Subject: Small racing quadcopter for our club league

Hello,

We supply indoor drone-racing clubs and want our own ready-built quadcopter, flown by live video through the pilot's goggles. Beginners crash a lot and stand close by, so the brushed toys they start on don't last. We expect to sell 3,000 a year.

It flies in the 67 mm class, measured diagonally between motor axes. It must fit a case pocket 105 mm wide and weigh no more than 80 g ready to fly. Heats last 5 minutes; count on an average draw of 33 W. The clubs' chargers take two-cell lithium packs, 7.4 V, through a balance plug of 2.5 mm pitch. Helpers should change a pack in 30 seconds without tools.

A flat wall must never reach the propellers. Whatever guards them must bear a fingertip pressing with 20 N anywhere on its edge. Halls are dry and reach 35 °C. Aircraft may wait at the start line switched on with the motors stopped, for a whole briefing, and nothing may soften.

The goggles receive on 5.8 GHz, where we may send 25 mW at most. The pilots' radios work on 2.4 GHz. Coaches change settings from a laptop with an ordinary straight micro USB cable.

Our buying price has to stay under 70 euros, pack included. The aircraft will be built by our contract maker, a small circuit-board shop. It can't cut carbon fibre sheet, and our tooling money covers two small moulds and a few cheap hand-sized tools.

Please tell us what you would propose, and where you see risks.

Kind regards,
Purchasing, club racing supplies

# The design

## What a five-minute heat asks for

- **Energy:** 33 W × 5/60 h = 2.75 Wh, or 0.37 Ah at 7.4 V. I take a 0.5 Ah pack: with the fifth kept back that lithium cells need, 0.4 Ah would last only 4.3 minutes.
- **Spacing:** a 67 mm diagonal puts neighbouring rotors 67/√2 = 47.4 mm apart.
- **Mass:** the limit is 80 g. I set myself a budget of 63 g, since every gram costs thrust.
- **Loads:** hover, full throttle, 20 N on the guard's edge, and a camera that heats its holder in still air.

## Guarding four propellers within 105 mm

| Choice | Options | Outcome |
|---|---|---|
| Guard | One hoop round all four | 67 + 40.6 + 2 × 3 = 113.6 mm: too wide |
| | Moulded frame with ducts | A large third mould: no money |
| | **Four rings in one flat plate** | 94.0 mm wide, no mould |
| Sheet | Aluminium, same thickness | About 6 g more, and stays bent after a crash |
| | **Glass laminate (FR4)** | The maker's everyday sheet |
| Pack | Between the plates | Boards with plugs 11.5 + pack 13.5 mm: guards end up over 9 mm above the blades |
| | **Under the lower plate** | Posts stay 15 mm long |
| Propeller | Two screws each | Eight more screws to fit |
| | **Pressed on the shaft** | No screws |

The rings are 46.6 mm outside, just under the 47.4 mm spacing, and 40.6 mm inside. A 38.1 mm propeller then runs with 1.25 mm of clearance. An upright flat wall stops about 4 mm from the blade tips. One that leans in under the ring meets the motor's pad while it is still over 1 mm away.

## Blades, boards and guard in one 15 mm gap

The motors stand on the lower plate. Each propeller sits 10.8 mm up, and its high edge reaches 15.5 mm, half a millimetre into its ring. Below the blades lie two 28 mm boards: four motor controllers on one, flight control on the other. Their screws end 10.4 mm up, and the blades pass about 2 mm above them.

The USB socket faces forward, where a post stands. I turn it by 15° so that a straight plug passes.

## Torque at each rotor

I buy complete brushless motors of 10,000 rpm per volt and drive the propellers directly. That gives 0.955 mN·m per ampere.

| | Need | Available |
|---|---|---|
| Full throttle, 55,000 rpm | 2.7 A, 2.6 mN·m (estimate) | 3 A, 2.9 mN·m continuous |
| Speeding up | Short bursts | 6 A, 5.7 mN·m |
| Pack current | 4 × 2.7 + 0.4 for the electronics = 11.2 A | 30 × 0.5 = 15 A, and about twice that in bursts, which reach 24.4 A |
| Battery connector | 11.2 A, and 4.5 A on average, which already overruns a small JST RCY pair rated 3 A | XT30 pair, 15 A, and 30 A in bursts |

At 77 g, hover takes 0.077 × 9.81/4 = 0.19 N a rotor. That is little for two ball bearings, so the fingertip on the guard sizes the structure.

The motor screws are M2 × 3. Through 1.6 mm of plate they enter the 1.5 mm lug by 1.4 mm. The next length would stand 2.4 mm in, and the coils begin at 2.1 mm.

## Holding a propeller by four ribs

The bore is 1.54 mm for a 1.5 mm shaft. Four ribs narrow it to 1.4 mm and grip over 3.25 mm. I estimate a hold of 16 mN·m, and 6.3 in the loosest damp moulding, against 4.9 reaching the hub. A first sample must confirm this, fresh and after weeks at 35 °C, as nylon slackens under lasting strain; below 4.9, the hub's two M2 holes must take screws.

## A fingertip on the rim

A 20 N push at the rim puts up to 20 N on one post. The side post arm is 4.2 × 1.6 mm and 14.2 mm long: 20 × 14.2/1.79 = 159 MPa, where the laminate bears about 300. It would fail at 20 × 300/159 = 38 N. A ring gives sooner: pressed at its outermost point, 23.3 mm from its centre, its two sides of 3 × 1.6 mm share the bending. Each bears 20 × 23.3/2/1.28 = 182 MPa, and would fail at 20 × 300/182 = 33 N. Slots for ties at the front and rear of the lower plate would leave weaker webs, which I estimate to fail at 25 N on the rim. So the plate has only a 1.8 mm hole there, for the aerial, and two notches that leave the rear arm 6.4 mm.

## A camera that heats its own holder

The bought camera and transmitter take 5 V × 0.28 A = 1.4 W. On the ground that warms the holder to an estimated 75 °C. PLA would soften, so I choose ASA. A window in the rear wall lets air to the transmitter. The lens looks up by 20°, so the view is level when the nose is 20° down.

## How each piece is made

| Piece | Material | Process | What it asks of the shape |
|---|---|---|---|
| Motor and guard plates | FR4, 1.6 mm | Drilled and routed | Flat, rounded inside corners |
| Propellers, 6,000 of each hand | PA6 | Injection moulded, one mould per hand | Draft, cored hub, no overlapping blades |
| Camera cup | ASA | Filament printed, pilot holes drilled | Flat base, walls that need no support |
| Circuit boards | FR4 | Etched, placed, reflowed | 20 × 20 mm screw pattern |
| Insulator | PET film | Die-cut | Flat outline |
| Battery pad, receiver tape | Foam | Die-cut | Flat outline |

Motors, camera unit, receiver, pack, plugs, screws and nylon posts are bought.

## Keeping wires out of the blades

- Three wires follow each motor arm to the lower board.
- The battery leads lie on the deck. A cable tie round the notched rear arm takes their pull.
- The receiver's aerial goes down through its hole in the lower plate and under the same tie.
- The camera lead is 45 mm long, with its slack in one turn under the guard plate's window.

## Building and servicing it

1. Fit stack screws and nuts, film, pad and motors to the lower plate.
2. Add the speed controller, spacers, flight controller and receiver.
3. Tie the leads and fit the posts.
4. Build the camera onto the guard plate, plug it in and screw the plate down.
5. Press on the propellers, each shaft standing on a 2.5 mm pin through the plate's 4 mm hole. The bearings then take none of the roughly 35 N.
6. Hold the pack under its pad and hook two elastic bands over the plate.

Four screws free the guard plate. The camera lead lets it be lifted 28 mm to reach the plug.

## Check against the brief

| Target | Verdict |
|---|---|
| 67 mm class | Met: 67 mm |
| 105 mm wide | Met: 94.0 mm |
| 80 g | To be weighed with the grilles and protection circuit named below: the parts add up to about 77 g, so my own 63 g budget is missed, and both must fit in the 3 g left, with the boards' chips and USB socket, which aren't drawn yet; if they don't, the plates must get lighter |
| 5 minutes at 33 W | Met: with a fifth kept back, 0.8 × 0.5 × 7.4/33 gives 5.4 minutes. The spare 0.8 × 0.5 × 7.4 − 2.75 = 0.21 Wh feeds the electronics' 0.4 A for about 4 minutes of waiting; after a longer briefing a fresh pack must go in before the start |
| 7.4 V, 2.5 mm balance plug | Met: two cells, JST XH plug of that pitch |
| Pack change in 30 s | To be tested; no tools needed |
| Flat wall kept off blades | Met: about 4 mm upright, over 1 mm at the worst lean |
| 20 N on the guard | To be tested, the rings included; estimate 33 N at the rings and 38 N at the lower plate's side post arms |
| 35 °C, waiting switched on | To be tested; cup estimated at 75 °C, ASA good for 95 °C |
| 5.8 GHz at 25 mW, 2.4 GHz radio | Met by the bought units' ratings; the radios' protocol must still be asked of the buyer |
| Straight micro USB cable | Met by the place kept for the socket: the post stands 5.9 mm from the plug's midline, and half the widest standard plug is 5.3 mm |
| No carbon cutting, two small moulds | Met: both moulds go to the propellers, and the dies for film and foam are cheap tools. The grilles named below must do without a mould |
| 3,000 a year | Suits routing, printing and two moulds |
| 70 euros | Not costed: quotes for all parts must settle it before release. Laminate plates, a printed cup, bought motors and screwless propellers serve it |

Weak spots:

- A hard crash may break the rings or the lower plate's post arms. Carbon would be stronger and about 2 g lighter, but the maker can't cut it. Crash tests must set the width of rings and arms before release.
- Estimated lift is 112 g, 1.45 times the weight, or 1.4 at 80 g: thin for racing, and the grilles will take more. Stronger motors or a lighter frame must be found.
- The rings stop walls, but not fingers from above or below: the safety of people close by is missed. Each rotor needs a light grille on both sides. Its bars and its fixing have yet to be worked out, then tried with a test finger and for lost lift. The model that follows has neither the grilles nor the pack's protection circuit, and both must be in it before release.
- The motor controllers rely on the propellers' air, which the grilles will slow: their estimated 80 °C in a 35 °C hall must be worked out again.
- The motor supply has no fuse and the pack no cut-off. The pilot gets a warning on screen. The pack needs a protection circuit that stops shorts and, well after the warning, deep discharge, yet passes bursts of 4 × 6 + 0.4 = 24.4 A. This need is missed: the circuit's trip current and delay, its heat under the sleeve and its mass have to be worked out with the pack's maker, so that it never cuts the motors in a sound flight.

design.py (build123d, millimetres) builds the pieces and their assembly, and ends with product, the parts list, where each made piece names the folder of its shop programs. Its other words: bodies: what moves as one, the first standing still; joins: how the copies of a body hold; joints: a tree, each at 0 in the pose drawn; cables: drawn only; order: each copy with the way it comes from, and how far; show: about six seconds of the product at work; in_place: wound, tied or threaded where it sits; yearly: how many are made in a year; spec: the ratings, loads, sizes and flows of such a product; drives: what moves each axis; balances: it walks, flies, swims or balances. Part 1 of 2:

FILE: design.py
"""Mini FPV racing quadcopter, 67 mm. X forward, Y left, Z up."""
import math

from build123d import *


UP = (Align.CENTER, Align.CENTER, Align.MIN)
DOWN = (Align.CENTER, Align.CENTER, Align.MAX)
ALONG = (Align.MIN, Align.CENTER, Align.CENTER)
CORNERS = [(1, -1), (-1, -1), (-1, 1), (1, 1)]  # front right, rear right, rear left, front left

# Layout
WHEELBASE = 67
MOTOR_XY = WHEELBASE / 2 / math.sqrt(2)
POST_R = 45 / math.sqrt(2)  # the posts stand on a 45 square, turned 45 degrees
STACK_PITCH = 20  # the 20 x 20 M2 pattern of mini flight stacks
CUP_SCREW_R = STACK_PITCH / math.sqrt(2)  # the same pattern, turned 45 degrees
M2, M2_PITCH, M2_CLEAR = 2, 0.4, 2.2
PLATE_T = 1.6
POST_H, POST_AF, POST_THREAD, POST_SCREW_L = 15, 4, 6, 6
NYLON_HEAD, MOTOR_SCREW_L, STACK_SCREW_L = (3.7, 1.4), 3, 12  # a motor screw fills its lug; a longer one would reach the coils

# Battery and what holds it
BATTERY_L, BATTERY_W, BATTERY_H, BATTERY_R, BATTERY_X = 44, 22.5, 13.5, 3.5, 3
SLEEVE_T, SLEEVE_RIM, SLEEVE_END_R = 0.2, 2.4, 2
BAND_D, BAND_Y, BAND_BEND = 1, 18.7, 0.8
PAD_L, PAD_W, PAD_T, PAD_R = 24, 14, 3, 2  # keeps the pack off the screw heads

# Levels
BATTERY_Z = BAND_D
FRAME_Z = BATTERY_Z + BATTERY_H + PAD_T
DECK_Z = FRAME_Z + PLATE_T
GUARD_Z = DECK_Z + POST_H
ROOF_Z = GUARD_Z + PLATE_T

# Guard plate
RING_OD, RING_ID, RING_BLEND = 46.6, 40.6, 8
WEB_SLOT_FROM, WEB_SLOT_TO, WEB_SLOT_W = 17.2, 28, 2.2
WINDOW_W, WINDOW_R = 18, 1.6

# Motor plate
BODY_L, BODY_W = 35, 35.2
ARM_W, MOTOR_PAD_D, ARM_BLEND = 9.6, 15, 10
POST_ARM_W, POST_ARM_ROOT, POST_PAD_D = 4.2, 8, 6.4
HOOK_X, HOOK_W, HOOK_REACH = 6, 4, 22.3
INSIDE_R = 0.9
AERIAL_HOLE_D, AERIAL_HOLE_AT = 1.8, (-13.9, -3.4)  # a slot here would weaken the root of the rear post arm
TIE_X, TIE_W, TIE_T, TIE_HEAD = -20, 1.8, 0.8, 3  # the cable tie round the rear arm
TIE_WAIST, TIE_NOTCH_R = 6.4, 0.6  # two notches keep it from sliding down the arm's taper
MOTOR_PCD, SHAFT_RELIEF_D = 9, 4  # M2 on a 9 circle, the foot of 11 mm motors

# Motor 1103, heights from its foot
LUG_D, LUG_H, LUG_BLEND, BASE_HUB_D = 3.4, 1.5, 1.2, 6
TUBE_D, TUBE_H, TUBE_SHOULDER_D = 5, 7, 3.4
BEARING_D, BEARING_W, BEARING_ZS, RACE_D, RACE_GAP = 4, 2, (0.6, 5), 2.3, 0.06  # 681X, 1.5 x 4 x 2
STATOR_D, STATOR_H, STATOR_Z, TEETH = 11, 3, 3, 9
YOKE_D, TOOTH_W, SHOE_T, SLOT_OPEN = 6.2, 1.1, 0.6, 0.9
COIL_FROM, COIL_TO, COIL_W, COIL_HEAD = 3.2, 4.8, 2.2, 0.9
TAIL_D, TAIL_R, TAIL_Z = 0.6, 4, 0.6  # the three phase ends
BELL_D, FLUX_T, FLUX_Z, FLUX_H = 13.6, 0.6, 2.4, 4  # the ring's wall
POLES, AIR_GAP, MAGNET_ARC = 12, 0.2, 25
RIM_H, SPOKES, SPOKE_W = 1, 4, 1.2
SEAT_L, SEAT_W, SEAT_H = 7.8, 3.4, 10.8  # the propeller's seat
SHAFT_D, SHAFT_FROM, SHAFT_TO = 1.5, -0.3, 15
CLIP_D, CLIP_T, CLIP_Z, GROOVE_D, WASHER_D = 2.8, 0.3, 0.1, 1.1, 2.3
PROP_SCREW_PITCH, PROP_SCREW_DEPTH = 5, 2  # the T-mount of micro propellers: 2 x M2, 5 apart

# Propeller 1535, heights from the hub's underside. Polycarbonate is usual, but won't fill these blades: nylon
PROP_D, BLADES = 38.1, 4
HUB_D, HUB_H, HUB_EDGE, HUB_DRAFT = 9.8, 5.3, 0.3, 0.5
HUB_WALL, HUB_BAR = 1.1, 3.8  # cored from below
PROP_BORE, RIBS, RIB_D, RIB_GRIP = SHAFT_D + 0.04, 4, 0.5, 0.1  # the shaft presses the ribs back by RIB_GRIP on the diameter
RIB_FROM, BORE_LEAD = 0.5, 0.3  # under the ribs the plain bore guides the shaft
PROP_HOLE_D = 2
# x along the blade, half width, height of the leading and of the trailing edge, thickness
BLADE_ROOT, BLADE_TIP = (3.5, 2.6, 4.5, 0.8, 1.2), (19.3, 4.3, 4.5, 1.9, 0.8)
BLADE_EDGE, BLADE_CAMBER, TIP_RAKE, TIP_CORNER = 0.4, 0.35, 0.6, 0.9
ROOT_BLEND, ROOT_ARC, ROOT_SINK = 0.8, 29, 0.15  # the blend into the hub, its arc to each side, and how far its edges run into hub and blade
PROP_ANGLES = (36, 38, 58, 81)

# Board stack
BOARD_W, BOARD_R, BOARD_T = 28, 2, 1
TAB_PITCH, TAB_W, TAB_REACH, TABS = 4, 2.4, 16.3, 6
PHASE_PAD_Y, PHASE_HOLE_D = 15.1, 0.7
POWER_PAD, POWER_HOLE_D = (-12.1, 1.8), 1.8
NUT_H, SPACER_D, SPACER_H = 1.6, 4, 5
ESC_Z = DECK_Z + NUT_H  # on four nuts, which hold the stack screws upright in the plate
FC_Z = ESC_Z + BOARD_T + SPACER_H
FILM_L, FILM_W, FILM_T, FILM_BULGE, FILM_NOTCH = 28, 31, 0.25, 1, 7.4

# JST SH side-entry sockets and their plugs, 1 mm pitch; places are (x, y) of the mouth and the way it faces
SH_PITCH, SH_DEPTH, SH_H, SH_WALL, SH_IN, SH_OUT = 1, 4.25, 2.9, 0.45, 3.2, 1.8
PLUG_GRIP = 0.04  # a plug is so much wider than its cavity
FC_ESC_PORT = (0, 13.4, 90)
FC_CAMERA_PORT = (3.5, 0, 0)
FC_RECEIVER_PORT = (-13.4, 0, 180)  # under the board
ESC_PORT = (0, 2.6, 90)
USB_PORT = (15.9, -4.2, -15)  # micro USB B under the board, turned so that a straight plug passes the front post
USB_OVERHANG, USB_LUG_W = 0.7, 10  # its flanged mouth stands out over a lug that is cut square to it
SIGNAL_D, PHASE_D, POWER_D, AERIAL_D = 0.7, 0.8, 1.8, 0.6  # 30, 28, 20 and 32 AWG
AERIAL_Y = -2.2  # under the rear arm
VIDEO_TURN_R, VIDEO_TURN_Z = 3.5, GUARD_Z - 2  # the slack of the camera's lead

# Camera cup; u runs along the lens and w up the cup, from the rear lower edge of its leaning box
CAMERA_TILT = 20
CUP_W, CUP_DEPTH, CUP_H, CUP_WALL, CUP_FLOOR, CUP_CHAMFER = 16.9, 11.5, 11.6, 1, 0.8, 0.6  # 0.3 of play beside and behind the unit, as ASA doesn't stretch
CUP_REAR, CUP_KNEE, KNEE_BLEND = -3.75, 2.3, 10
VENT_W, VENT_H, VENT_R, VENT_AT = 10, 7, 2.5, 6  # in the rear wall, over the transmitter's shield
FLANGE_T, FLANGE_R = 1.5, 2.6
BOSS_D, BOSS_H, BOSS_PILOT = 3.4, 3.6, 1.3
LENS_W, LENS_SLOT, LENS_SLOT_R = 7, 9.4, 1.2
WIRE_WAY_X, WIRE_WAY_L, WIRE_WAY_W = 0.6, 3.8, 7.6  # passes the video plug
CUP_SCREW_D, CUP_SCREW_L, CUP_HOLE_D = 1.7, 6, 1.9

# Camera and video transmitter unit, in the cup's u, y, w
UNIT_W, UNIT_TOP, UNIT_T = 14.3, 12.3, 1
SHIELD_U, TX_U, CAMERA_U = 1.3, 2.2, 6.6
TX_TAB_Y, TX_TAB_W, TX_TAB_TOP = -4.3, 5.7, 15.3
TX_VIA_D, TX_VIA_PITCH = 0.5, 1.6
BUTTON_Y, BUTTON_W = 4.4, 1.6
BEAD_LOBE_Y, BEAD_RISE, BEAD_R, BEAD_RUN = 4.3, 0.7, 0.7, 2.3
HOLDER_W, BARREL_D, LENS_THREAD = 9, 8, 7
BEZEL_D, BEZEL_FROM, BEZEL_TO, GLASS_D = 10.5, 13.8, 17.3, 8.2
FEED_D, FEED_U, FEED_BARE, ANTENNA_LEAN = 1.9, 1.25, 5, (-6, 2)
ANTENNA_D, ANTENNA_L, WHIP_D, WHIP_L, ANTENNA_CONE = 5, 11, 2.9, 12.4, 2.6

# Receiver, on foam tape on the flight controller
RX_X, RX_W, RX_L, RX_T, TAPE_T = -10.5, 6, 13, 2.5, 1

# Battery connector XT30, 5 mm pitch, and balance plug JST XH, 2.5 mm pitch; places are the wire end, its heading and its rise
POWER_PITCH, BALANCE_PITCH, CELL_W, CELL_DEPTH = 5, 2.5, 1.9, 1  # a wire ends in its cell
XT_NOSE_L, XT_NOSE_T, XT_NOSE_W, XT_KEY, XT_GRIP_L = 8, 3.8, 8.8, 1.2, 5
XT_SHELL_L, XT_SHELL_T, XT_SHELL_W, XT_CELL_W, XT_PIN_D = 14, 5.2, 10.2, 2.4, 2
XH_L, XH_T, XH_W, XH_FLANGE_W = 7.5, 4.1, 8.3, 9.8
POWER_SOCKET_AT = ((-29.5, 6.2, DECK_Z + 3), 132, -8)
POWER_PLUG_AT = ((-52, 6.5, DECK_Z - 5.5), 134, 17)
BALANCE_PLUG_AT = ((-23.5, -1.5, FRAME_Z - 8), 90, 0)  # behind the pack

MOTOR_AT = [(sx * MOTOR_XY, sy * MOTOR_XY) for sx, sy in CORNERS]
STACK_AT = [(sx * STACK_PITCH / 2, sy * STACK_PITCH / 2) for sx, sy in CORNERS]
POST_AT = [(POST_R, 0), (0, POST_R), (-POST_R, 0), (0, -POST_R)]
CUP_SCREW_AT = [(CUP_SCREW_R, 0), (0, CUP_SCREW_R), (0, -CUP_SCREW_R)]
LUG_AT = [(MOTOR_PCD / 2, 0), (0, MOTOR_PCD / 2), (-MOTOR_PCD / 2, 0), (0, -MOTOR_PCD / 2)]
TAB_XS = [(k - (TABS - 1) / 2) * TAB_PITCH for k in range(TABS)]


def polar(r, degrees):
    return r * math.cos(math.radians(degrees)), r * math.sin(math.radians(degrees))


def ring(outer, inner, height, z=0):
    """A plain ring, added to the part that is being built."""
    with Locations((0, 0, z)):
        Cylinder(outer / 2, height, align=UP)
        Cylinder(inner / 2, height, align=UP, mode=Mode.SUBTRACT)


# ---------------------------------------------------------------- frame

def make_guard_plate():
    with BuildPart() as plate:
        with BuildSketch():
            with Locations(*MOTOR_AT):
                Circle(RING_OD / 2)
            Circle(POST_R)
            blend = MOTOR_XY + math.sqrt((RING_OD / 2 + RING_BLEND) ** 2 - MOTOR_XY ** 2)
            reach = blend - (blend - MOTOR_XY) * RING_BLEND / (RING_OD / 2 + RING_BLEND)
            Rectangle(2 * reach, MOTOR_XY)
            Rectangle(MOTOR_XY, 2 * reach)
            with PolarLocations(blend, 4):
                Circle(RING_BLEND, mode=Mode.SUBTRACT)
            with Locations(*MOTOR_AT):
                Circle(RING_ID / 2, mode=Mode.SUBTRACT)
            RectangleRounded(WINDOW_W, WINDOW_W, WINDOW_R, rotation=45, mode=Mode.SUBTRACT)
            with PolarLocations((WEB_SLOT_FROM + WEB_SLOT_TO) / 2, 4):
                SlotOverall(WEB_SLOT_TO - WEB_SLOT_FROM, WEB_SLOT_W, mode=Mode.SUBTRACT)
        extrude(amount=PLATE_T)
        with PolarLocations(POST_R, 4), Locations((0, 0, PLATE_T)):
            Hole(M2_CLEAR / 2)
        with PolarLocations(CUP_SCREW_R, 4), Locations((0, 0, PLATE_T)):
            Hole(CUP_HOLE_D / 2)
    return plate.part


def make_motor_plate():
    with BuildPart() as plate:
        with BuildSketch() as outline:
            for turn in (45, -45):
                Rectangle(WHEELBASE, ARM_W, rotation=turn)
            with Locations(*MOTOR_AT):
                Circle(MOTOR_PAD_D / 2)
            fillet([v for v in outline.vertices() if ARM_W < Vector(v).length < WHEELBASE / 2], ARM_BLEND)
            Rectangle(BODY_L, BODY_W)
            Rectangle(POST_ARM_W, 2 * POST_R)
            Polygon(*[(sx * x, sy * w / 2) for sx, sy, x, w in (
                (1, -1, POST_R, POST_ARM_W - 1), (1, 1, POST_R, POST_ARM_W - 1), (1, 1, BODY_L / 2, POST_ARM_ROOT), (-1, 1, BODY_L / 2, POST_ARM_ROOT),
                (-1, 1, POST_R, POST_ARM_W - 1), (-1, -1, POST_R, POST_ARM_W - 1), (-1, -1, BODY_L / 2, POST_ARM_ROOT), (1, -1, BODY_L / 2, POST_ARM_ROOT))], align=None)
            with Locations(*POST_AT):
                Circle(POST_PAD_D / 2)
            with Locations((HOOK_X, 0), (-HOOK_X, 0)):
                SlotOverall(2 * HOOK_REACH, HOOK_W, rotation=90)
            roots = [v for v in outline.vertices() if min(abs(abs(v.X) - BODY_L / 2), abs(abs(v.Y) - BODY_W / 2)) < 1e-4]
            necks = [v for v in outline.vertices() if any(math.dist((v.X, v.Y), p) < POST_PAD_D / 2 + 1e-4 for p in POST_AT) and Vector(v).length < POST_R - 1]
            fillet(roots + necks, INSIDE_R)
            with Locations(AERIAL_HOLE_AT):
                Circle(AERIAL_HOLE_D / 2, mode=Mode.SUBTRACT)
            with Locations((TIE_X, 0)), GridLocations(0, TIE_WAIST + TIE_W, 1, 2):
                RectangleRounded(TIE_W + 2 * TIE_NOTCH_R, TIE_W, TIE_NOTCH_R, mode=Mode.SUBTRACT)
        extrude(amount=PLATE_T)
        with Locations((0, 0, PLATE_T)):
            with Locations(*POST_AT, *STACK_AT):
                Hole(M2_CLEAR / 2)
            with Locations(*MOTOR_AT):
                Hole(SHAFT_RELIEF_D / 2)
                with Locations(*LUG_AT):
                    Hole(M2_CLEAR / 2)
    return plate.part


def make_post():
    with BuildPart() as post:
        Cylinder(0.59 * POST_AF, POST_H, align=UP)
        chamfer(post.edges().filter_by(GeomType.CIRCLE), 0.08 * POST_AF)
        with BuildSketch():
            RegularPolygon(POST_AF / 2, 6, major_radius=False, rotation=30)
        extrude(amount=POST_H, mode=Mode.INTERSECT)
        with Locations((0, 0, 0), (0, 0, POST_H - POST_THREAD)):
            Cylinder(M2 / 2, POST_THREAD, align=UP, mode=Mode.SUBTRACT)
    return post.part


def make_screw(d, length, head_d=4, head_h=1.6, point=0.25):
    """Pan head with a cross recess; the shank points down from the bearing face."""
    with BuildPart() as screw:
        Cylinder(head_d / 2, head_h, align=UP)
        fillet(screw.edges().sort_by(Axis.Z)[-1], 0.4 * head_h)
        Cylinder(d / 2, length, align=DOWN)
        chamfer(screw.edges().sort_by(Axis.Z)[0], point)
        for plane in (Plane.XZ, Plane.YZ):
            with BuildSketch(plane):
                Polygon((-0.55 * d, head_h), (-0.15 * d, 0.25 * head_h), (0.15 * d, 0.25 * head_h), (0.55 * d, head_h), align=None)
            extrude(amount=d / 8, both=True, mode=Mode.SUBTRACT)
    return screw.part


def make_nut():
    with BuildPart() as nut:
        Cylinder(0.59 * POST_AF, NUT_H, align=UP)
        chamfer(nut.edges().filter_by(GeomType.CIRCLE), 0.08 * POST_AF)
        with BuildSketch():
            RegularPolygon(POST_AF / 2, 6, major_radius=False)
        extrude(amount=NUT_H, mode=Mode.INTERSECT)
        Cylinder(M2 / 2, NUT_H, align=UP, mode=Mode.SUBTRACT)
    return nut.part


def make_spacer():
    with BuildPart() as spacer:
        Cylinder(SPACER_D / 2, SPACER_H, align=UP)
        chamfer(spacer.edges().filter_by(GeomType.CIRCLE), 0.2)
        Cylinder(M2_CLEAR / 2, SPACER_H, align=UP, mode=Mode.SUBTRACT)
    return spacer.part


def make_cable_tie():
    """Drawn tight round the rear arm, the battery lead on it and the aerial under it; z = 0 is the deck."""
    side, lead = TIE_WAIST / 2, POWER_PAD[1] + POWER_D / 4
    bundle = [(-side, -PLATE_T), (AERIAL_Y - AERIAL_D / 2, -PLATE_T - AERIAL_D), (AERIAL_Y + AERIAL_D / 2, -PLATE_T - AERIAL_D), (side, -PLATE_T),
              (side, POWER_D / 2), (lead, POWER_D), (-lead, POWER_D), (-side, POWER_D / 2)]
    with BuildPart() as head:
        with Locations((0, -side - TIE_T / 2, 0)):
            Box(TIE_HEAD, TIE_HEAD, TIE_HEAD, align=(Align.CENTER, Align.MAX, Align.CENTER))
        fillet(head.edges(), TIE_T / 2)
    with BuildPart() as tie:
        with BuildSketch(Plane.YZ):
            Polygon(*bundle, align=None)
            offset(amount=TIE_T)
            Polygon(*bundle, align=None, mode=Mode.SUBTRACT)
        extrude(amount=TIE_W / 2, both=True)
        add(head.part)
    return tie.part


# ---------------------------------------------------------------- motor, bought as one unit

def make_motor_base():
    with BuildPart() as base:
        with BuildSketch() as foot:
            Circle(BASE_HUB_D / 2)
            with Locations(*LUG_AT):
                Circle(LUG_D / 2)
            fillet([v for v in foot.vertices() if Vector(v).length < MOTOR_PCD / 2], LUG_BLEND)
            with Locations(*LUG_AT):
                Circle(M2 / 2, mode=Mode.SUBTRACT)
        extrude(amount=LUG_H)
        Cylinder(BASE_HUB_D / 2, STATOR_Z, align=UP)  # the stator sits on this shoulder
        Cylinder(TUBE_D / 2, TUBE_H, align=UP)
        Cylinder(TUBE_SHOULDER_D / 2, TUBE_H, align=UP, mode=Mode.SUBTRACT)
        Cylinder(BEARING_D / 2, BEARING_ZS[0] + BEARING_W, align=UP, mode=Mode.SUBTRACT)
        with Locations((0, 0, BEARING_ZS[1])):
            Cylinder(BEARING_D / 2, BEARING_W, align=UP, mode=Mode.SUBTRACT)
    return base.part


def make_stator_core():
    with BuildPart() as core:
        with BuildSketch():
            Circle(STATOR_D / 2)
            Circle(STATOR_D / 2 - SHOE_T, mode=Mode.SUBTRACT)
            with PolarLocations(STATOR_D / 2, TEETH, 180 / TEETH):
                Rectangle(4 * SHOE_T, SLOT_OPEN, mode=Mode.SUBTRACT)
            with PolarLocations((STATOR_D - SHOE_T) / 4, TEETH):
                Rectangle((STATOR_D - SHOE_T) / 2, TOOTH_W)
            Circle(YOKE_D / 2)
            Circle(TUBE_D / 2, mode=Mode.SUBTRACT)
        extrude(amount=STATOR_H)
    return core.part


def make_windings():
    """Nine coils, the links between them and the three phase ends, which lie toward +X; z = 0 is the core's underside."""
    with BuildPart() as coil:
        with BuildSketch(Plane.YZ.offset(COIL_FROM)), Locations((0, STATOR_H / 2)):
            RectangleRounded(COIL_W, STATOR_H + 2 * COIL_HEAD, 0.45 * COIL_W)
            Rectangle(TOOTH_W, STATOR_H, mode=Mode.SUBTRACT)
        extrude(amount=COIL_TO - COIL_FROM)
        fillet(coil.faces().sort_by(Axis.X)[-1].outer_wire().edges(), 0.4)
    with BuildPart() as windings:
        with PolarLocations(0, TEETH):
            add(coil.part)
        with Locations((0, 0, -COIL_HEAD / 2)):
            Torus(TAIL_R, TAIL_D / 3)
        with Locations(*[(TAIL_R, k * PHASE_D, TAIL_Z - STATOR_Z) for k in (-1, 0, 1)]):
            Cylinder(TAIL_D / 2, STATOR_Z - TAIL_Z - COIL_HEAD / 3, align=UP)
    return windings.part


def make_bearing_outer():
    """Outer ring with its balls and shields."""
    with BuildPart() as outer:
        ring(BEARING_D, RACE_D + RACE_GAP, BEARING_W)
        with Locations((0, 0, 0), (0, 0, BEARING_W)):
            Cylinder(TUBE_SHOULDER_D / 2, 0.2, mode=Mode.SUBTRACT)
    return outer.part


def make_bearing_inner():
    with BuildPart() as inner:
        ring(RACE_D, SHAFT_D, BEARING_W)
    return inner.part


def make_bell_cap():
    rim_z, rim_r, inner_r, magnet_top = FLUX_Z + FLUX_H, BELL_D / 2, STATOR_D / 2 + AIR_GAP, STATOR_Z + STATOR_H
    web_z, web_r = TUBE_H + 1.2, SEAT_L / 2
    with BuildPart() as cap:
        with BuildSketch(Plane.XZ):
            Polygon((0, TUBE_H), (RACE_D / 2, TUBE_H), (RACE_D / 2, web_z), (web_r, web_z), (inner_r, rim_z + 0.4), (inner_r, magnet_top), (rim_r - FLUX_T, magnet_top),
                    (rim_r - FLUX_T, rim_z), (rim_r, rim_z), (rim_r, rim_z + RIM_H - 0.3), (rim_r - 0.3, rim_z + RIM_H), (inner_r, rim_z + RIM_H), (web_r, web_z + 0.8), (0, web_z + 0.8), align=None)
        revolve(axis=Axis.Z)
        with BuildSketch(Plane.XY.offset(rim_z)) as windows:
            Circle(inner_r + 0.1)
            Circle(SEAT_W / 2 + 0.3, mode=Mode.SUBTRACT)
            with PolarLocations(rim_r / 2, SPOKES, 45):
                Rectangle(rim_r, SPOKE_W, mode=Mode.SUBTRACT)
            fillet(windows.vertices(), 0.5)
        extrude(amount=SEAT_H, mode=Mode.SUBTRACT)
        with BuildSketch(Plane.XY.offset(web_z)):
            SlotOverall(SEAT_L, SEAT_W)
        extrude(amount=SEAT_H - web_z)
        with Locations((0, 0, SEAT_H)):
            Hole(SHAFT_D / 2)
            with PolarLocations(PROP_SCREW_PITCH / 2, 2):
                Hole(M2 / 2, PROP_SCREW_DEPTH)
    return cap.part


def make_flux_ring():
    with BuildPart() as flux:
        ring(BELL_D, BELL_D - 2 * FLUX_T, FLUX_H)
    return flux.part


def make_magnet():
    inner_r, outer_r = STATOR_D / 2 + AIR_GAP, BELL_D / 2 - FLUX_T
    with BuildPart() as magnet:
        with BuildSketch(Plane.XZ), Locations((inner_r, 0)):
            Rectangle(outer_r - inner_r, STATOR_H, align=(Align.MIN, Align.MIN))
        revolve(axis=Axis.Z, revolution_arc=MAGNET_ARC)
    return magnet.part


def make_motor_shaft():
    with BuildPart() as shaft:
        with Locations((0, 0, SHAFT_FROM)):
            Cylinder(SHAFT_D / 2, SHAFT_TO - SHAFT_FROM, align=UP)
        chamfer(shaft.edges().sort_by(Axis.Z)[-1], 0.3)
        with BuildSketch(Plane.XY.offset(CLIP_Z)):
            Circle(SHAFT_D)
            Circle(GROOVE_D / 2, mode=Mode.SUBTRACT)
        extrude(amount=CLIP_T, mode=Mode.SUBTRACT)
    return shaft.part


def make_shaft_washer():
    with BuildPart() as washer:
        ring(WASHER_D, SHAFT_D, BEARING_ZS[0] - CLIP_Z - CLIP_T)
    return washer.part


def make_shaft_clip():
    with BuildPart() as clip:
        with BuildSketch():
            Circle(CLIP_D / 2)
            Circle(GROOVE_D / 2, mode=Mode.SUBTRACT)
            Rectangle(CLIP_D, 0.85 * GROOVE_D, align=(Align.MIN, Align.CENTER), mode=Mode.SUBTRACT)
        extrude(amount=CLIP_T)
    return clip.part


# ---------------------------------------------------------------- propellers

def blade_station(x):
    """Half width, heights of the leading and trailing edge, and thickness of a blade at x."""
    t = (x - BLADE_ROOT[0]) / (BLADE_TIP[0] - BLADE_ROOT[0])
    return [a + (b - a) * t for a, b in zip(BLADE_ROOT[1:], BLADE_TIP[1:])]


def blade_faces(x, y):
    """Heights of a blade's upper and lower face."""
    half, lead, trail, thick = blade_station(x)
    crown = 1 - (y / half) ** 2
    middle, depth = (lead + trail) / 2 + (lead - trail) / 2 * y / half + BLADE_CAMBER * crown, BLADE_EDGE + (thick - BLADE_EDGE) * crown
    return middle + depth / 2, middle - depth / 2


def make_propeller_ccw():
    """Turns anticlockwise seen from above: the blade along +X has its high edge toward +Y."""
    with BuildPart() as blade:
        for x in (BLADE_ROOT[0], BLADE_TIP[0]):
            half, lead, trail, thick = blade_station(x)
            middle, edge = (lead + trail) / 2 + BLADE_CAMBER, BLADE_EDGE / 2
            with BuildSketch(Plane.YZ.offset(x)):
                with BuildLine():
                    ThreePointArc((-half, trail + edge), (0, middle + thick / 2), (half, lead + edge))
                    Line((half, lead + edge), (half, lead - edge))
                    ThreePointArc((half, lead - edge), (0, middle - thick / 2), (-half, trail - edge))
                    Line((-half, trail - edge), (-half, trail + edge))
                make_face()
        loft(ruled=True)
        with BuildSketch() as plan:
            half = BLADE_TIP[1] + 0.1
            lead_x = math.sqrt((PROP_D / 2) ** 2 - half ** 2)
            with BuildLine():
                ThreePointArc((lead_x - TIP_RAKE, -half), (PROP_D / 2 - TIP_RAKE / 4, 0), (lead_x, half))
                Polyline((lead_x, half), (0, half), (0, -half), (lead_x - TIP_RAKE, -half))
            make_face()
            fillet(plan.vertices().filter_by(lambda v: v.X > 1), TIP_CORNER)
        extrude(amount=HUB_H, mode=Mode.INTERSECT)
    with BuildPart() as blend:
        for share in (-1, -0.7, -0.35, 0, 0.35, 0.7, 1):
            turn, size = share * ROOT_ARC, ROOT_BLEND * (1 - 0.65 * share ** 4)
            inner, outer = HUB_D / 2 - ROOT_SINK, HUB_D / 2 + size
            (top, bottom), (top_out, bottom_out) = blade_faces(*polar(inner, turn)), blade_faces(*polar(outer, turn))
            with BuildSketch(Plane.XZ.rotated((0, 0, turn))):
                with BuildLine():
                    SagittaArc((inner, top + size), (outer, top_out - ROOT_SINK), -size / 5)
                    Line((outer, top_out - ROOT_SINK), (outer, bottom_out + ROOT_SINK))
                    SagittaArc((outer, bottom_out + ROOT_SINK), (inner, bottom - size), -size / 5)
                    Line((inner, bottom - size), (inner, top + size))
                make_face()
        loft()
    with BuildPart() as pocket:
        for z in (0, HUB_H - HUB_WALL):
            draft = z * math.tan(math.radians(1))
            with BuildSketch(Plane.XY.offset(z)) as segment:
                Circle(HUB_D / 2 - HUB_WALL - draft)
                with Locations((0, HUB_BAR / 2 + draft)):
                    Rectangle(HUB_D, HUB_D, align=(Align.CENTER, Align.MIN), mode=Mode.INTERSECT)
                fillet(segment.vertices(), 0.6)
        loft(ruled=True)
    with BuildPart() as rib:
        Cylinder(RIB_D / 2, HUB_H - RIB_FROM, align=UP)
        chamfer(rib.edges().sort_by(Axis.Z)[0], BORE_LEAD / 2)
    with BuildPart() as propeller:
        Cone(HUB_D / 2, HUB_D / 2 - HUB_H * math.tan(math.radians(HUB_DRAFT)), HUB_H, align=UP, rotation=(0, 0, 45))
        fillet(propeller.edges().sort_by(Axis.Z)[-1], HUB_EDGE)
        with PolarLocations(0, BLADES):
            add([blade.part, blend.part])
        with PolarLocations(0, 2):
            add(pocket.part, mode=Mode.SUBTRACT)
        with Locations((0, 0, HUB_H)):
            Hole(PROP_BORE / 2)
            with PolarLocations(PROP_SCREW_PITCH / 2, 2):
                Hole(PROP_HOLE_D / 2)
        with Locations((0, 0, RIB_FROM)), PolarLocations((SHAFT_D - RIB_GRIP + RIB_D) / 2, RIBS, 45):
            add(rib.part)
        Cone(PROP_BORE / 2 + BORE_LEAD, PROP_BORE / 2 - BORE_LEAD, 2 * BORE_LEAD, align=UP, mode=Mode.SUBTRACT)  # lead-in for the shaft
    return propeller.part


def make_propeller_cw():
    with BuildPart() as propeller:
        add(make_propeller_ccw())
        mirror(about=Plane.XZ, mode=Mode.REPLACE)
    return propeller.part


# ---------------------------------------------------------------- boards

def make_speed_controller():
    with BuildPart() as board:
        with BuildSketch() as outline:
            RectangleRounded(BOARD_W, BOARD_W, BOARD_R)
            with Locations(*[(x, 0) for x in TAB_XS]):
                Rectangle(TAB_W, 2 * TAB_REACH)
            fillet([v for v in outline.vertices() if abs(abs(v.Y) - BOARD_W / 2) < 1e-4 and abs(v.X) < BOARD_W / 2 - BOARD_R - 0.1], 0.5)
            with Locations(*STACK_AT):
                Circle(M2_CLEAR / 2, mode=Mode.SUBTRACT)
        extrude(amount=BOARD_T)
    return board.part


def make_flight_controller():
    with BuildPart() as board:
        with BuildSketch() as outline:
            RectangleRounded(BOARD_W, BOARD_W, BOARD_R)
            with Locations(Location(USB_PORT[:2], USB_PORT[2]) * Pos(-USB_OVERHANG, 0)):
                Rectangle(USB_LUG_W / 2, USB_LUG_W, align=(Align.MAX, Align.CENTER))
            fillet([v for v in outline.vertices() if v.X > BOARD_W / 2 - 1e-4 and abs(v.Y) < STACK_PITCH / 2], INSIDE_R)
            with Locations(*STACK_AT):
                Circle(M2_CLEAR / 2, mode=Mode.SUBTRACT)
        extrude(amount=BOARD_T)
    return board.part


def make_insulator():
    """Self-adhesive film under the speed controller and the joints of its leads."""
    with BuildPart() as film:
        with BuildSketch() as outline:
            with BuildLine():
                side, end = FILM_W / 2 - FILM_BULGE, FILM_L / 2 - FILM_BULGE
                Polyline((FILM_NOTCH, side), (FILM_NOTCH, FILM_NOTCH), (end, FILM_NOTCH), (end, -FILM_NOTCH), (FILM_NOTCH, -FILM_NOTCH), (FILM_NOTCH, -side))
                ThreePointArc((FILM_NOTCH, side), (0, FILM_W / 2), (-FILM_NOTCH, side))
                ThreePointArc((FILM_NOTCH, -side), (0, -FILM_W / 2), (-FILM_NOTCH, -side))
                Polyline((-FILM_NOTCH, side), (-FILM_NOTCH, FILM_NOTCH), (-end, FILM_NOTCH), (-end, -FILM_NOTCH), (-FILM_NOTCH, -FILM_NOTCH), (-FILM_NOTCH, -side))
            make_face()
            fillet(outline.vertices(), 1)
        extrude(amount=FILM_T)
    return film.part


def make_socket(ways):
    """JST SH, side entry: the mouth lies at x = 0 and faces +X. The cavity's ribs key the plug."""
    with BuildPart() as socket:
        Box(SH_DEPTH, (ways + 2) * SH_PITCH, SH_H, align=(Align.MAX, Align.CENTER, Align.MIN))
        with Locations((0, 0, SH_WALL)):
            Box(SH_IN, (ways + 1) * SH_PITCH, SH_H - 2 * SH_WALL, align=(Align.MAX, Align.CENTER, Align.MIN), mode=Mode.SUBTRACT)
        with Locations((0, 0, SH_WALL)), GridLocations(0, (ways + 0.5) * SH_PITCH, 1, 2):
            Box(SH_IN, SH_PITCH / 2, SH_WALL, align=(Align.MAX, Align.CENTER, Align.MIN))
    return socket.part


def make_plug(ways):
    """JST SH plug as it sits in its socket, with a cell for each wire."""
    with BuildPart() as plug:
        with Locations((0, 0, SH_WALL)):
            Box(SH_IN, (ways + 1) * SH_PITCH + PLUG_GRIP, SH_H - 2 * SH_WALL, align=(Align.MAX, Align.CENTER, Align.MIN))
            with GridLocations(0, (ways + 1) * SH_PITCH, 1, 2):
                Box(SH_IN, SH_PITCH, SH_WALL, align=(Align.MAX, Align.CENTER, Align.MIN), mode=Mode.SUBTRACT)
        with Locations((0, 0, SH_H / 2)):
            Box(SH_OUT, (ways + 2) * SH_PITCH, SH_H - 0.1, align=(Align.MIN, Align.CENTER, Align.CENTER))
        with Locations((SH_OUT, 0, SH_H / 2)), GridLocations(0, SH_PITCH, 1, ways):
            Box(SH_OUT / 2, 0.8 * SH_PITCH, SH_H / 2, align=(Align.MAX, Align.CENTER, Align.CENTER), mode=Mode.SUBTRACT)
        with Locations((0, 0, SH_H)), GridLocations(0, SH_PITCH, 1, ways):  # grooves over the contacts' lances
            Box(0.6 * SH_OUT, SH_PITCH / 2, SH_WALL, align=(Align.MIN, Align.CENTER, Align.MAX), mode=Mode.SUBTRACT)
    return plug.part


# ---------------------------------------------------------------- camera

CUP_FRAME = Location((CUP_REAR, 0, CUP_KNEE), (0, -CAMERA_TILT, 0))  # u, y, w in the cup's own coordinates


def make_camera_cup():
    corners = [(CUP_FRAME * Pos(u, 0, w)).position for u, w in ((CUP_DEPTH, 0), (CUP_DEPTH, CUP_H), (0, CUP_H), (0, 0))]
    with BuildPart() as cup:
        with BuildSketch(Plane.XZ) as side:
            Polygon((CUP_REAR, 0), (corners[0].X, 0), *[(c.X, c.Z) for c in corners], align=None)
            fillet(side.vertices().sort_by_distance((corners[0].X, corners[0].Z))[0], KNEE_BLEND)
        extrude(amount=CUP_W / 2, both=True)
        front = [e for e in cup.edges() if abs(e.center().Y) > CUP_W / 2 - 0.1 and e.center().X > corners[1].X]
        chamfer(front, CUP_CHAMFER)
        with BuildSketch() as flange:
            Polygon(*CUP_SCREW_AT, align=None)
            offset(amount=FLANGE_R)
        extrude(amount=FLANGE_T)
        with Locations(*CUP_SCREW_AT):
            Cylinder(BOSS_D / 2, FLANGE_T + BOSS_H, align=UP)
        fillet([e for e in cup.edges().filter_by(GeomType.CIRCLE) if abs(e.center().Z - FLANGE_T - BOSS_H) < 1e-4], 0.6)
        with Locations(*CUP_SCREW_AT):
            Cylinder(BOSS_PILOT / 2, FLANGE_T + BOSS_H, align=UP, mode=Mode.SUBTRACT)
        with Locations(CUP_FRAME * Pos(CUP_WALL, 0, CUP_FLOOR)):
            Box(CUP_DEPTH - 2 * CUP_WALL, CUP_W - 2 * CUP_WALL, CUP_H, align=(Align.MIN, Align.CENTER, Align.MIN), mode=Mode.SUBTRACT)
        with BuildSketch(Plane(CUP_FRAME * Plane.YZ.offset(CUP_DEPTH / 2).location)) as lens_slot:
            with Locations((0, LENS_W + CUP_H / 2)):
                SlotCenterToCenter(CUP_H, LENS_SLOT, rotation=90)
            with Locations((0, CUP_H)):
                Rectangle(CUP_W - 2 * CUP_WALL, CUP_H, align=(Align.CENTER, Align.MIN))
            fillet([v for v in lens_slot.vertices() if abs(v.Y - CUP_H) < 1e-4 and abs(v.X) < LENS_SLOT / 2 + 0.1], LENS_SLOT_R)  # lead-in
        extrude(amount=CUP_DEPTH, mode=Mode.SUBTRACT)
        with BuildSketch(Plane(CUP_FRAME * Plane.YZ.location)), Locations((0, VENT_AT)):
            RectangleRounded(VENT_W, VENT_H, VENT_R)
        extrude(amount=2 * CUP_WALL, both=True, mode=Mode.SUBTRACT)
        with BuildSketch(), Locations((WIRE_WAY_X, 0)):
            RectangleRounded(WIRE_WAY_L, WIRE_WAY_W, 1)
        extrude(amount=CUP_H / 2, mode=Mode.SUBTRACT)
    return cup.part


def slab(u0, u1, y, width, w0, w1, mode=Mode.ADD):
    """A box of the camera unit, from u0 to u1 and from w0 to w1, centred on y."""
    with Locations((u0, y, w0)):
        Box(u1 - u0, width, w1 - w0, align=(Align.MIN, Align.CENTER, Align.MIN), mode=mode)


def make_camera_board():
    with BuildPart() as board:
        slab(CAMERA_U, CAMERA_U + UNIT_T, 0, UNIT_W, CUP_FLOOR, UNIT_TOP)
        slab(CAMERA_U - 1, CAMERA_U, -1.5, 6, LENS_W - 1, UNIT_TOP - 0.5)  # video processor
        for side in (1, -1):
            slab(TX_U + UNIT_T, CAMERA_U, side * (UNIT_W / 2 - 0.8), 1.3, CUP_FLOOR + 1, LENS_W)  # pin strips to the transmitter
    return board.part


def make_transmitter_board():
    with BuildPart() as board:
        slab(TX_U, TX_U + UNIT_T, 0, UNIT_W, CUP_FLOOR, UNIT_TOP)
        slab(TX_U, TX_U + UNIT_T, TX_TAB_Y, TX_TAB_W, UNIT_TOP, TX_TAB_TOP)
        slab(SHIELD_U, TX_U, 0, UNIT_W - 3, CUP_FLOOR + 1, CUP_H - 1.5)  # radio chip under its shield
        slab(TX_U + UNIT_T, TX_U + UNIT_T + 0.8, 0, 4, LENS_W + 1, UNIT_TOP - 0.3)  # amplifier
        for y in (-0.6, 1.4):  # matching parts under the antenna's pad
            slab(TX_U + UNIT_T, TX_U + UNIT_T + 0.5, TX_TAB_Y + y, 0.6, UNIT_TOP - 0.6, UNIT_TOP + 0.4)
        with BuildSketch(Plane.YZ.offset(TX_U)), Locations((TX_TAB_Y, (UNIT_TOP + TX_TAB_TOP) / 2 + 0.2)):  # vias of the antenna's pad
            Circle(TX_VIA_D / 2)
            with GridLocations(2 * TX_VIA_PITCH, TX_VIA_PITCH, 2, 2):
                Circle(TX_VIA_D / 2)
        extrude(amount=UNIT_T, mode=Mode.SUBTRACT)
    return board.part


def make_channel_button():
    """Stands on the back of a board, at its top edge."""
    with BuildPart() as button:
        slab(-1.1, 0, 0, 4.4, -1.6, 0)
        slab(-1.1, -0.1, 0, BUTTON_W, 0, 1)
    return button.part


def make_lens_holder():
    with BuildPart() as holder:
        slab(CAMERA_U + UNIT_T, CUP_DEPTH - CUP_WALL, 0, HOLDER_W + 3, LENS_W - HOLDER_W / 2, LENS_W + HOLDER_W / 2 - 0.5)
        with BuildSketch(Plane.YZ.offset(CAMERA_U + UNIT_T)), Locations((0, LENS_W)):
            Circle(LENS_THREAD / 2)  # M7 x 0.5 lens mount
        extrude(amount=CUP_DEPTH, mode=Mode.SUBTRACT)
    return holder.part


def make_lens_barrel():
    """Along X, about the lens axis."""
    start, seat = CAMERA_U + UNIT_T + 1, CUP_DEPTH - CUP_WALL
    with BuildPart() as barrel:
        with BuildSketch():
            Polygon((start, 1.5), (BEZEL_TO - 1.6, 1.5), (BEZEL_TO - 1.6, GLASS_D / 2), (BEZEL_TO - 0.2, GLASS_D / 2), (BEZEL_TO, GLASS_D / 2 + 0.2), (BEZEL_TO, BEZEL_D / 2 - 0.3),
                    (BEZEL_TO - 0.3, BEZEL_D / 2), (BEZEL_FROM, BEZEL_D / 2), (BEZEL_FROM - 1.2, BARREL_D / 2), (seat, BARREL_D / 2), (seat, LENS_THREAD / 2), (start, LENS_THREAD / 2), align=None)
        revolve(axis=Axis.X)
    return barrel.part


def make_lens_glass():
    with BuildPart() as glass:
        with BuildSketch():
            with BuildLine():
                Polyline((BEZEL_TO - 0.1, 0), (BEZEL_TO - 1.6, 0), (BEZEL_TO - 1.6, GLASS_D / 2), (BEZEL_TO - 0.9, GLASS_D / 2))
                TangentArc((BEZEL_TO - 0.1, 0), (BEZEL_TO - 0.9, GLASS_D / 2), tangent=(0, 1))
            make_face()
        revolve(axis=Axis.X)
    return glass.part


def make_glue_bead():
    """Silicone between the camera board and the cup's front wall: two lobes, and a run down each side of the lens."""
    top, half, wall = LENS_W + HOLDER_W / 2 - 0.5, CUP_W / 2 - CUP_WALL, CUP_DEPTH - CUP_WALL
    with BuildPart() as bead:
        with BuildSketch(Plane.YZ.offset(CAMERA_U + UNIT_T)):
            with BuildLine():
                Polyline((-half, CUP_H + BEAD_RISE / 2), (-half, top), (half, top), (half, CUP_H + BEAD_RISE / 2))
                Spline((half, CUP_H + BEAD_RISE / 2), (BEAD_LOBE_Y, UNIT_TOP + BEAD_RISE), (0, UNIT_TOP), (-BEAD_LOBE_Y, UNIT_TOP + BEAD_RISE), (-half, CUP_H + BEAD_RISE / 2))
            make_face()
        extrude(amount=wall - CAMERA_U - UNIT_T)
        fillet(bead.edges().filter_by(GeomType.BSPLINE), BEAD_R)
        with BuildSketch(Plane.YZ.offset(wall)) as run:
            with Locations((0, CUP_H - BEAD_RUN / 2)):
                RectangleRounded(LENS_SLOT, BEAD_RUN, BEAD_R)
            with Locations((0, LENS_W)):
                Circle(BARREL_D / 2, mode=Mode.SUBTRACT)
        extrude(amount=BEAD_R)
    return bead.part


def make_antenna_feed():
    """Coax along Z from its solder joint on the transmitter's tab; its bared core is the upper half of the dipole."""
    with BuildPart() as feed:
        Cylinder(FEED_D / 2, FEED_BARE + ANTENNA_L, align=UP)
        Cylinder(0.4, FEED_BARE + ANTENNA_L + ANTENNA_CONE + WHIP_L - 1, align=UP)
        Cylinder(0.5, 1.5, align=DOWN)
    return feed.part


def make_antenna_sleeve():
    """Brass sleeve and whip under one heat-shrink tube."""
    top = ANTENNA_L + ANTENNA_CONE + WHIP_L
    with BuildPart() as sleeve:
        with BuildSketch(Plane.XZ):
            with BuildLine():
                Polyline((WHIP_D / 2, ANTENNA_L + ANTENNA_CONE), (WHIP_D / 2, top), (WHIP_D / 2 - 0.45, top), (WHIP_D / 2 - 0.45, top - 1), (0.4, top - 1), (0.4, ANTENNA_L),
                         (FEED_D / 2, ANTENNA_L), (FEED_D / 2, 0), (ANTENNA_D / 2 - 0.5, 0), (ANTENNA_D / 2, 0.5), (ANTENNA_D / 2, ANTENNA_L - 0.6))
                Spline((ANTENNA_D / 2, ANTENNA_L - 0.6), (WHIP_D / 2, ANTENNA_L + ANTENNA_CONE), tangents=((0, 1), (0, 1)))
            make_face()
        revolve(axis=Axis.Z)
    return sleeve.part


# ---------------------------------------------------------------- receiver, battery and plugs

def make_receiver():
    with BuildPart() as receiver:
        Box(RX_W, RX_L, RX_T, align=UP)
        fillet(receiver.edges().filter_by(Axis.Y), 0.5)
    return receiver.part


def make_receiver_tape():
    with BuildPart() as tape:
        with BuildSketch():
            RectangleRounded(RX_W - 1, RX_L - 1, 0.5)
        extrude(amount=TAPE_T)
    return tape.part


def make_battery_cells():
    with BuildPart() as cells:
        with BuildSketch(Plane.YZ), Locations((0, BATTERY_H / 2)):
            RectangleRounded(BATTERY_W - 2 * SLEEVE_T, BATTERY_H - 2 * SLEEVE_T, BATTERY_R - SLEEVE_T)
        extrude(amount=BATTERY_L / 2 - SLEEVE_T, both=True)
        fillet(cells.edges().filter_by(Axis.X, reverse=True), SLEEVE_END_R - SLEEVE_T)
        with Locations((BATTERY_L / 2, 0, BATTERY_H / 2), (-BATTERY_L / 2, 0, BATTERY_H / 2)):
            Box(1.6, BATTERY_W - 2 * BATTERY_R, 0.5, mode=Mode.SUBTRACT)  # the seam between the two pouches
    return cells.part


def make_battery_sleeve():
    with BuildPart() as sleeve:
        with BuildSketch(Plane.YZ), Locations((0, BATTERY_H / 2)):
            RectangleRounded(BATTERY_W, BATTERY_H, BATTERY_R)
        extrude(amount=BATTERY_L / 2, both=True)
        fillet(sleeve.edges().filter_by(Axis.X, reverse=True), SLEEVE_END_R)
        add(make_battery_cells(), mode=Mode.SUBTRACT)
        with BuildSketch(Plane.YZ), Locations((0, BATTERY_H / 2)):
            RectangleRounded(BATTERY_W - 2 * SLEEVE_RIM, BATTERY_H - 2 * SLEEVE_RIM, BATTERY_R - SLEEVE_RIM)
        extrude(amount=BATTERY_L, both=True, mode=Mode.SUBTRACT)
    return sleeve.part


def make_battery_pad():
    with BuildPart() as pad:
        with BuildSketch():
            RectangleRounded(PAD_L, PAD_W, PAD_R)
        extrude(amount=PAD_T)
    return pad.part


def make_battery_band():
    """An elastic loop: over one hook, twice under the pack, and over the hook across from it; z = 0 is the floor."""
    r, x = BATTERY_R + BAND_D / 2, HOOK_W / 2 + BAND_D / 2 + 0.25
    centre, knee = Vector(0, BATTERY_W / 2 - BATTERY_R, BATTERY_Z + BATTERY_R), Vector(0, BAND_Y, FRAME_Z - 0.5)
    way = knee - centre
    slope = math.atan2(way.Z, way.Y) + math.asin(r / way.length)
    under = centre.Y + r * math.tan(slope / 2)
    strand = [(BAND_Y, DECK_Z + BAND_D / 2), (BAND_Y, knee.Z), (under, BAND_D / 2), (-under, BAND_D / 2), (-BAND_Y, knee.Z), (-BAND_Y, DECK_Z + BAND_D / 2)]
    radii = [BAND_BEND, 2, r, r, 2, BAND_BEND]
    with BuildPart() as band:
        with BuildLine() as path:
            FilletPolyline(*[(x, y, z) for y, z in strand], *[(-x, y, z) for y, z in strand[::-1]], radius=radii * 2, close=True)
        with BuildSketch(Plane((x, 0, BAND_D / 2), z_dir=(0, 1, 0))):
            Circle(BAND_D / 2)
        sweep(path=path.line)
    return band.part


def xt_nose(x, width, key_end, mode):
    """The keyed nose of an XT30 pair, from x on, in the part that is being built; key_end is 0 for cut corners at the bottom, -1 at the top."""
    with BuildPart() as nose:
        with BuildSketch(Plane.YZ.offset(x)) as key:
            Rectangle(XT_NOSE_T, width)
            chamfer(key.vertices().group_by(Axis.Y)[key_end], XT_KEY)
        extrude(amount=XT_NOSE_L)
    add(nose.part, mode=mode)


def make_power_socket():
    """The aircraft's half of the battery connector, on edge, its wire end at x = 0."""
    with BuildPart() as socket:
        Box(XT_SHELL_L, XT_SHELL_T, XT_SHELL_W, align=ALONG)
        chamfer(socket.edges().filter_by(Axis.X), 0.3)
        xt_nose(XT_SHELL_L - XT_NOSE_L, XT_NOSE_W, -1, Mode.SUBTRACT)
        with Locations((0, 0, POWER_PITCH / 2), (0, 0, -POWER_PITCH / 2)):
            Box(CELL_DEPTH, XT_CELL_W, XT_CELL_W, align=ALONG, mode=Mode.SUBTRACT)
    return socket.part

def make_power_plug():
    """The pack's half, on edge, its wire end at x = 0."""
    with BuildPart() as plug:
        Box(XT_GRIP_L, XT_SHELL_T, XT_SHELL_W, align=ALONG)
        xt_nose(XT_GRIP_L, XT_NOSE_W + PLUG_GRIP, 0, Mode.ADD)
        with Locations((0, 0, POWER_PITCH / 2), (0, 0, -POWER_PITCH / 2)):
            Box(CELL_DEPTH, XT_CELL_W, XT_CELL_W, align=ALONG, mode=Mode.SUBTRACT)
            with Locations((XT_GRIP_L + XT_NOSE_L, 0, 0)):
                Cylinder(XT_PIN_D / 2, 8, rotation=(0, 90, 0), mode=Mode.SUBTRACT)  # for the pins
    return plug.part


def make_balance_plug():
    """JST XHP-3, on edge, its wire end at x = 0."""
    with BuildPart() as plug:
        Box(XH_L, XH_T, XH_W, align=ALONG)
        Box(0.8, XH_T, XH_FLANGE_W, align=ALONG)
        with Locations(*[(0, 0, k * BALANCE_PITCH) for k in (-1, 0, 1)]):
            Box(CELL_DEPTH, CELL_W, CELL_W, align=ALONG, mode=Mode.SUBTRACT)
            with Locations((XH_L, 0, 0)):
                Box(8, 0.8, 0.8, mode=Mode.SUBTRACT)  # for the charger's pins
    return plug.part


# ---------------------------------------------------------------- places

def port(place, z, below=False):
    x, y, facing = place
    return Location((x, y, z), (0, 0, facing)) * Rot(180 * below, 0, 0)


FLIP = Rot(180, 0, 0)
MOTORS = [Pos(x, y, DECK_Z) for x, y in MOTOR_AT]
STATORS = [Location((x, y, DECK_Z + STATOR_Z), (0, 0, math.degrees(math.atan2(-y, -x)))) for x, y in MOTOR_AT]  # phase ends toward the middle
ROTORS = [motor * Rot(0, 0, angle) for motor, angle in zip(MOTORS, PROP_ANGLES)]
CAMERA = Pos(0, 0, ROOF_Z) * CUP_FRAME
ANTENNA = CAMERA * Pos(FEED_U + 0.45, TX_TAB_Y, TX_TAB_TOP + 0.4) * Rot(*ANTENNA_LEAN, 0)
TAPE = Pos(RX_X, 0, FC_Z + BOARD_T)
RECEIVER = TAPE * Pos(0, 0, TAPE_T)
POWER_SOCKET, POWER_PLUG, BALANCE_PLUG = (Pos(*at) * Rot(0, 0, heading) * Rot(0, -rise, 0) for at, heading, rise in (POWER_SOCKET_AT, POWER_PLUG_AT, BALANCE_PLUG_AT))
HARNESS_PORTS = [port(ESC_PORT, ESC_Z + BOARD_T), port(FC_ESC_PORT, FC_Z + BOARD_T)]
CAMERA_PORT = port(FC_CAMERA_PORT, FC_Z + BOARD_T)
RECEIVER_PORT = port(FC_RECEIVER_PORT, FC_Z, below=True)

if __name__ == "__main__":
    post, nut, spacer, band = make_post(), make_nut(), make_spacer(), make_battery_band()
    post_screw, motor_screw, stack_screw = make_screw(M2, POST_SCREW_L, *NYLON_HEAD), make_screw(M2, MOTOR_SCREW_L), make_screw(M2, STACK_SCREW_L, *NYLON_HEAD)
    cup_screw = make_screw(CUP_SCREW_D, CUP_SCREW_L, 3.2, 1.4, 0.6)
    base, core, windings, outer, inner = make_motor_base(), make_stator_core(), make_windings(), make_bearing_outer(), make_bearing_inner()
    cap, flux, magnet, shaft, washer, clip = make_bell_cap(), make_flux_ring(), make_magnet(), make_motor_shaft(), make_shaft_washer(), make_shaft_clip()
    ccw, cw, button, socket, plug = make_propeller_ccw(), make_propeller_cw(), make_channel_button(), make_socket(6), make_plug(6)
    assembly = Compound(children=[
        Pos(0, 0, FRAME_Z) * make_motor_plate(),  # Motor plate-1
        Pos(0, 0, GUARD_Z) * make_guard_plate(),  # Guard plate-1
        *[Pos(x, y, DECK_Z) * post for x, y in POST_AT],  # Post
        *[Pos(x, y, FRAME_Z) * FLIP * post_screw for x, y in POST_AT],  # Post screw
        *[Pos(x, y, ROOF_Z) * post_screw for x, y in POST_AT],  # Post screw
        *[motor * base for motor in MOTORS],  # Motor base
        *[stator * core for stator in STATORS],  # Motor stator core
        *[stator * windings for stator in STATORS],  # Motor windings
        *[motor * Pos(0, 0, z) * outer for motor in MOTORS for z in BEARING_ZS],  # Motor bearing outer ring
        *[rotor * Pos(0, 0, z) * inner for rotor in ROTORS for z in BEARING_ZS],  # Motor bearing inner ring
        *[rotor * cap for rotor in ROTORS],  # Motor bell cap
        *[rotor * Pos(0, 0, FLUX_Z) * flux for rotor in ROTORS],  # Motor flux ring
        *[rotor * Location((0, 0, STATOR_Z), (0, 0, 360 * k / POLES)) * magnet for rotor in ROTORS for k in range(POLES)],  # Motor magnet
        *[rotor * shaft for rotor in ROTORS],  # Motor shaft
        *[rotor * Pos(0, 0, CLIP_Z + CLIP_T) * washer for rotor in ROTORS],  # Motor shaft washer
        *[rotor * Pos(0, 0, CLIP_Z) * clip for rotor in ROTORS],  # Motor shaft clip
        *[motor * Pos(x, y, -PLATE_T) * FLIP * motor_screw for motor in MOTORS for x, y in LUG_AT],  # Motor screw with thread lock
        *[rotor * Pos(0, 0, SEAT_H) * ccw for rotor in ROTORS[0::2]],  # Propeller CCW
        *[rotor * Pos(0, 0, SEAT_H) * cw for rotor in ROTORS[1::2]],  # Propeller CW
        Pos(0, 0, DECK_Z) * make_insulator(),  # Insulator-1
        *[Pos(x, y, FRAME_Z) * FLIP * stack_screw for x, y in STACK_AT],  # Stack screw
        *[Pos(x, y, z) * nut for z in (DECK_Z, FC_Z + BOARD_T) for x, y in STACK_AT],  # Stack nut
        *[Pos(x, y, ESC_Z + BOARD_T) * spacer for x, y in STACK_AT],  # Stack spacer
        Pos(0, 0, ESC_Z) * make_speed_controller(),  # Speed controller board-1
        Pos(0, 0, FC_Z) * make_flight_controller(),  # Flight controller board-1
        *[place * socket for place in HARNESS_PORTS],  # Harness socket
        *[place * plug for place in HARNESS_PORTS],  # Harness plug
        CAMERA_PORT * make_socket(4),  # Video socket-1
        CAMERA_PORT * make_plug(4),  # Video plug-1
        RECEIVER_PORT * make_socket(3),  # Receiver socket-1
        RECEIVER_PORT * make_plug(3),  # Receiver plug-1
        Pos(0, 0, ROOF_Z) * make_camera_cup(),  # Camera cup-1
        *[Pos(x, y, GUARD_Z) * FLIP * cup_screw for x, y in CUP_SCREW_AT],  # Cup screw
        CAMERA * make_camera_board(),  # Camera board-1
        CAMERA * make_transmitter_board(),  # Video transmitter board-1
        *[CAMERA * Pos(u, BUTTON_Y, UNIT_TOP) * button for u in (TX_U, CAMERA_U)],  # Channel button
        CAMERA * make_lens_holder(),  # Lens holder-1
        CAMERA * Pos(0, 0, LENS_W) * make_lens_barrel(),  # Lens barrel-1
        CAMERA * Pos(0, 0, LENS_W) * make_lens_glass(),  # Lens glass-1
        CAMERA * make_glue_bead(),  # Glue bead-1
        ANTENNA * make_antenna_feed(),  # Antenna feed-1
        ANTENNA * Pos(0, 0, FEED_BARE) * make_antenna_sleeve(),  # Antenna sleeve-1
        TAPE * make_receiver_tape(),  # Receiver tape-1
        RECEIVER * make_receiver(),  # Receiver-1
        Pos(0, 0, FRAME_Z - PAD_T) * make_battery_pad(),  # Battery pad-1
        Pos(BATTERY_X, 0, BATTERY_Z) * make_battery_cells(),  # Battery cells-1
        Pos(BATTERY_X, 0, BATTERY_Z) * make_battery_sleeve(),  # Battery sleeve-1
        *[Pos(x, 0, 0) * band for x in (HOOK_X, -HOOK_X)],  # Battery band
        Pos(TIE_X, 0, DECK_Z) * make_cable_tie(),  # Cable tie-1
        POWER_SOCKET * make_power_socket(),  # Power socket-1
        POWER_PLUG * make_power_plug(),  # Power plug-1
        BALANCE_PLUG * make_balance_plug(),  # Balance plug-1
    ])


# ---------------------------------------------------------------- wiring

WIRE_COLOURS = {"black": "#141414", "red": "#e01e1e", "blue": "#2f62d6", "orange": "#f2662a", "green": "#14a078", "yellow": "#f0d21e", "white": "#e6e6e6"}


def end(place, at, way):
    """A cable's point and direction, given in the coordinates of a placed piece."""
    point = (place * Pos(*at)).position
    return [tuple(point), tuple((place * Pos(*(Vector(at) + Vector(way)))).position - point)]


def cell(place, ways, k, outward=True):
    """Where wire k leaves or enters a JST SH plug."""
    return end(place, (SH_OUT / 2, (k - (ways - 1) / 2) * SH_PITCH, SH_H / 2), (1 if outward else -1, 0, 0))


def wire(d, colour, *points):
    return {"d": d, "finish": f"{WIRE_COLOURS[colour]} plastic", "through": [["frame", list(at), list(way)] for at, way in points]}


def phase_wires():
    """Three from each motor, along its arm and over the speed controller's corner to the tabs on that side."""
    wires, top = [], ESC_Z + BOARD_T + PHASE_D / 2
    for (sx, sy), stator in zip(CORNERS, STATORS):
        for k, x in enumerate(TAB_XS[TABS // 2:]):
            tail = end(stator, (TAIL_R + TAIL_D / 2, sx * sy * (1 - k) * PHASE_D, TAIL_Z - STATOR_Z + 0.2), (1, 0, 0))
            lane = BOARD_W / 2 - 1.3 + k * (PHASE_D + 0.1)
            points = [tail, [(sx * (11.8 + 0.4 * (2 - k)), sy * lane, top + 0.7), (-sx, -0.25 * sy, 0.1)]] if k < 2 else [tail]
            wires.append(wire(PHASE_D, "black", *points, [(sx * x, sy * PHASE_PAD_Y, top), (-sx, 0.5 * sy * (k < 2), -0.2)]))
    return wires


def harness_wires():
    """Ground, battery plus and throttle 1 to 4, from the flight controller down to the speed controller."""
    esc, fc = HARNESS_PORTS
    wires = []
    for k, colour in enumerate(("black", "red", "blue", "orange", "green", "yellow")):
        start = cell(fc, 6, k)
        x, y, z = start[0]
        wires.append(wire(SIGNAL_D, colour, start, [(x, y + 0.8, z), (0, 1, 0)], [(x, y + 3.5, z - 2.7), (0, 0, -1)], [(x, y + 0.8, z - 5.4), (0, -1, 0)], cell(esc, 6, k, False)))
    return wires
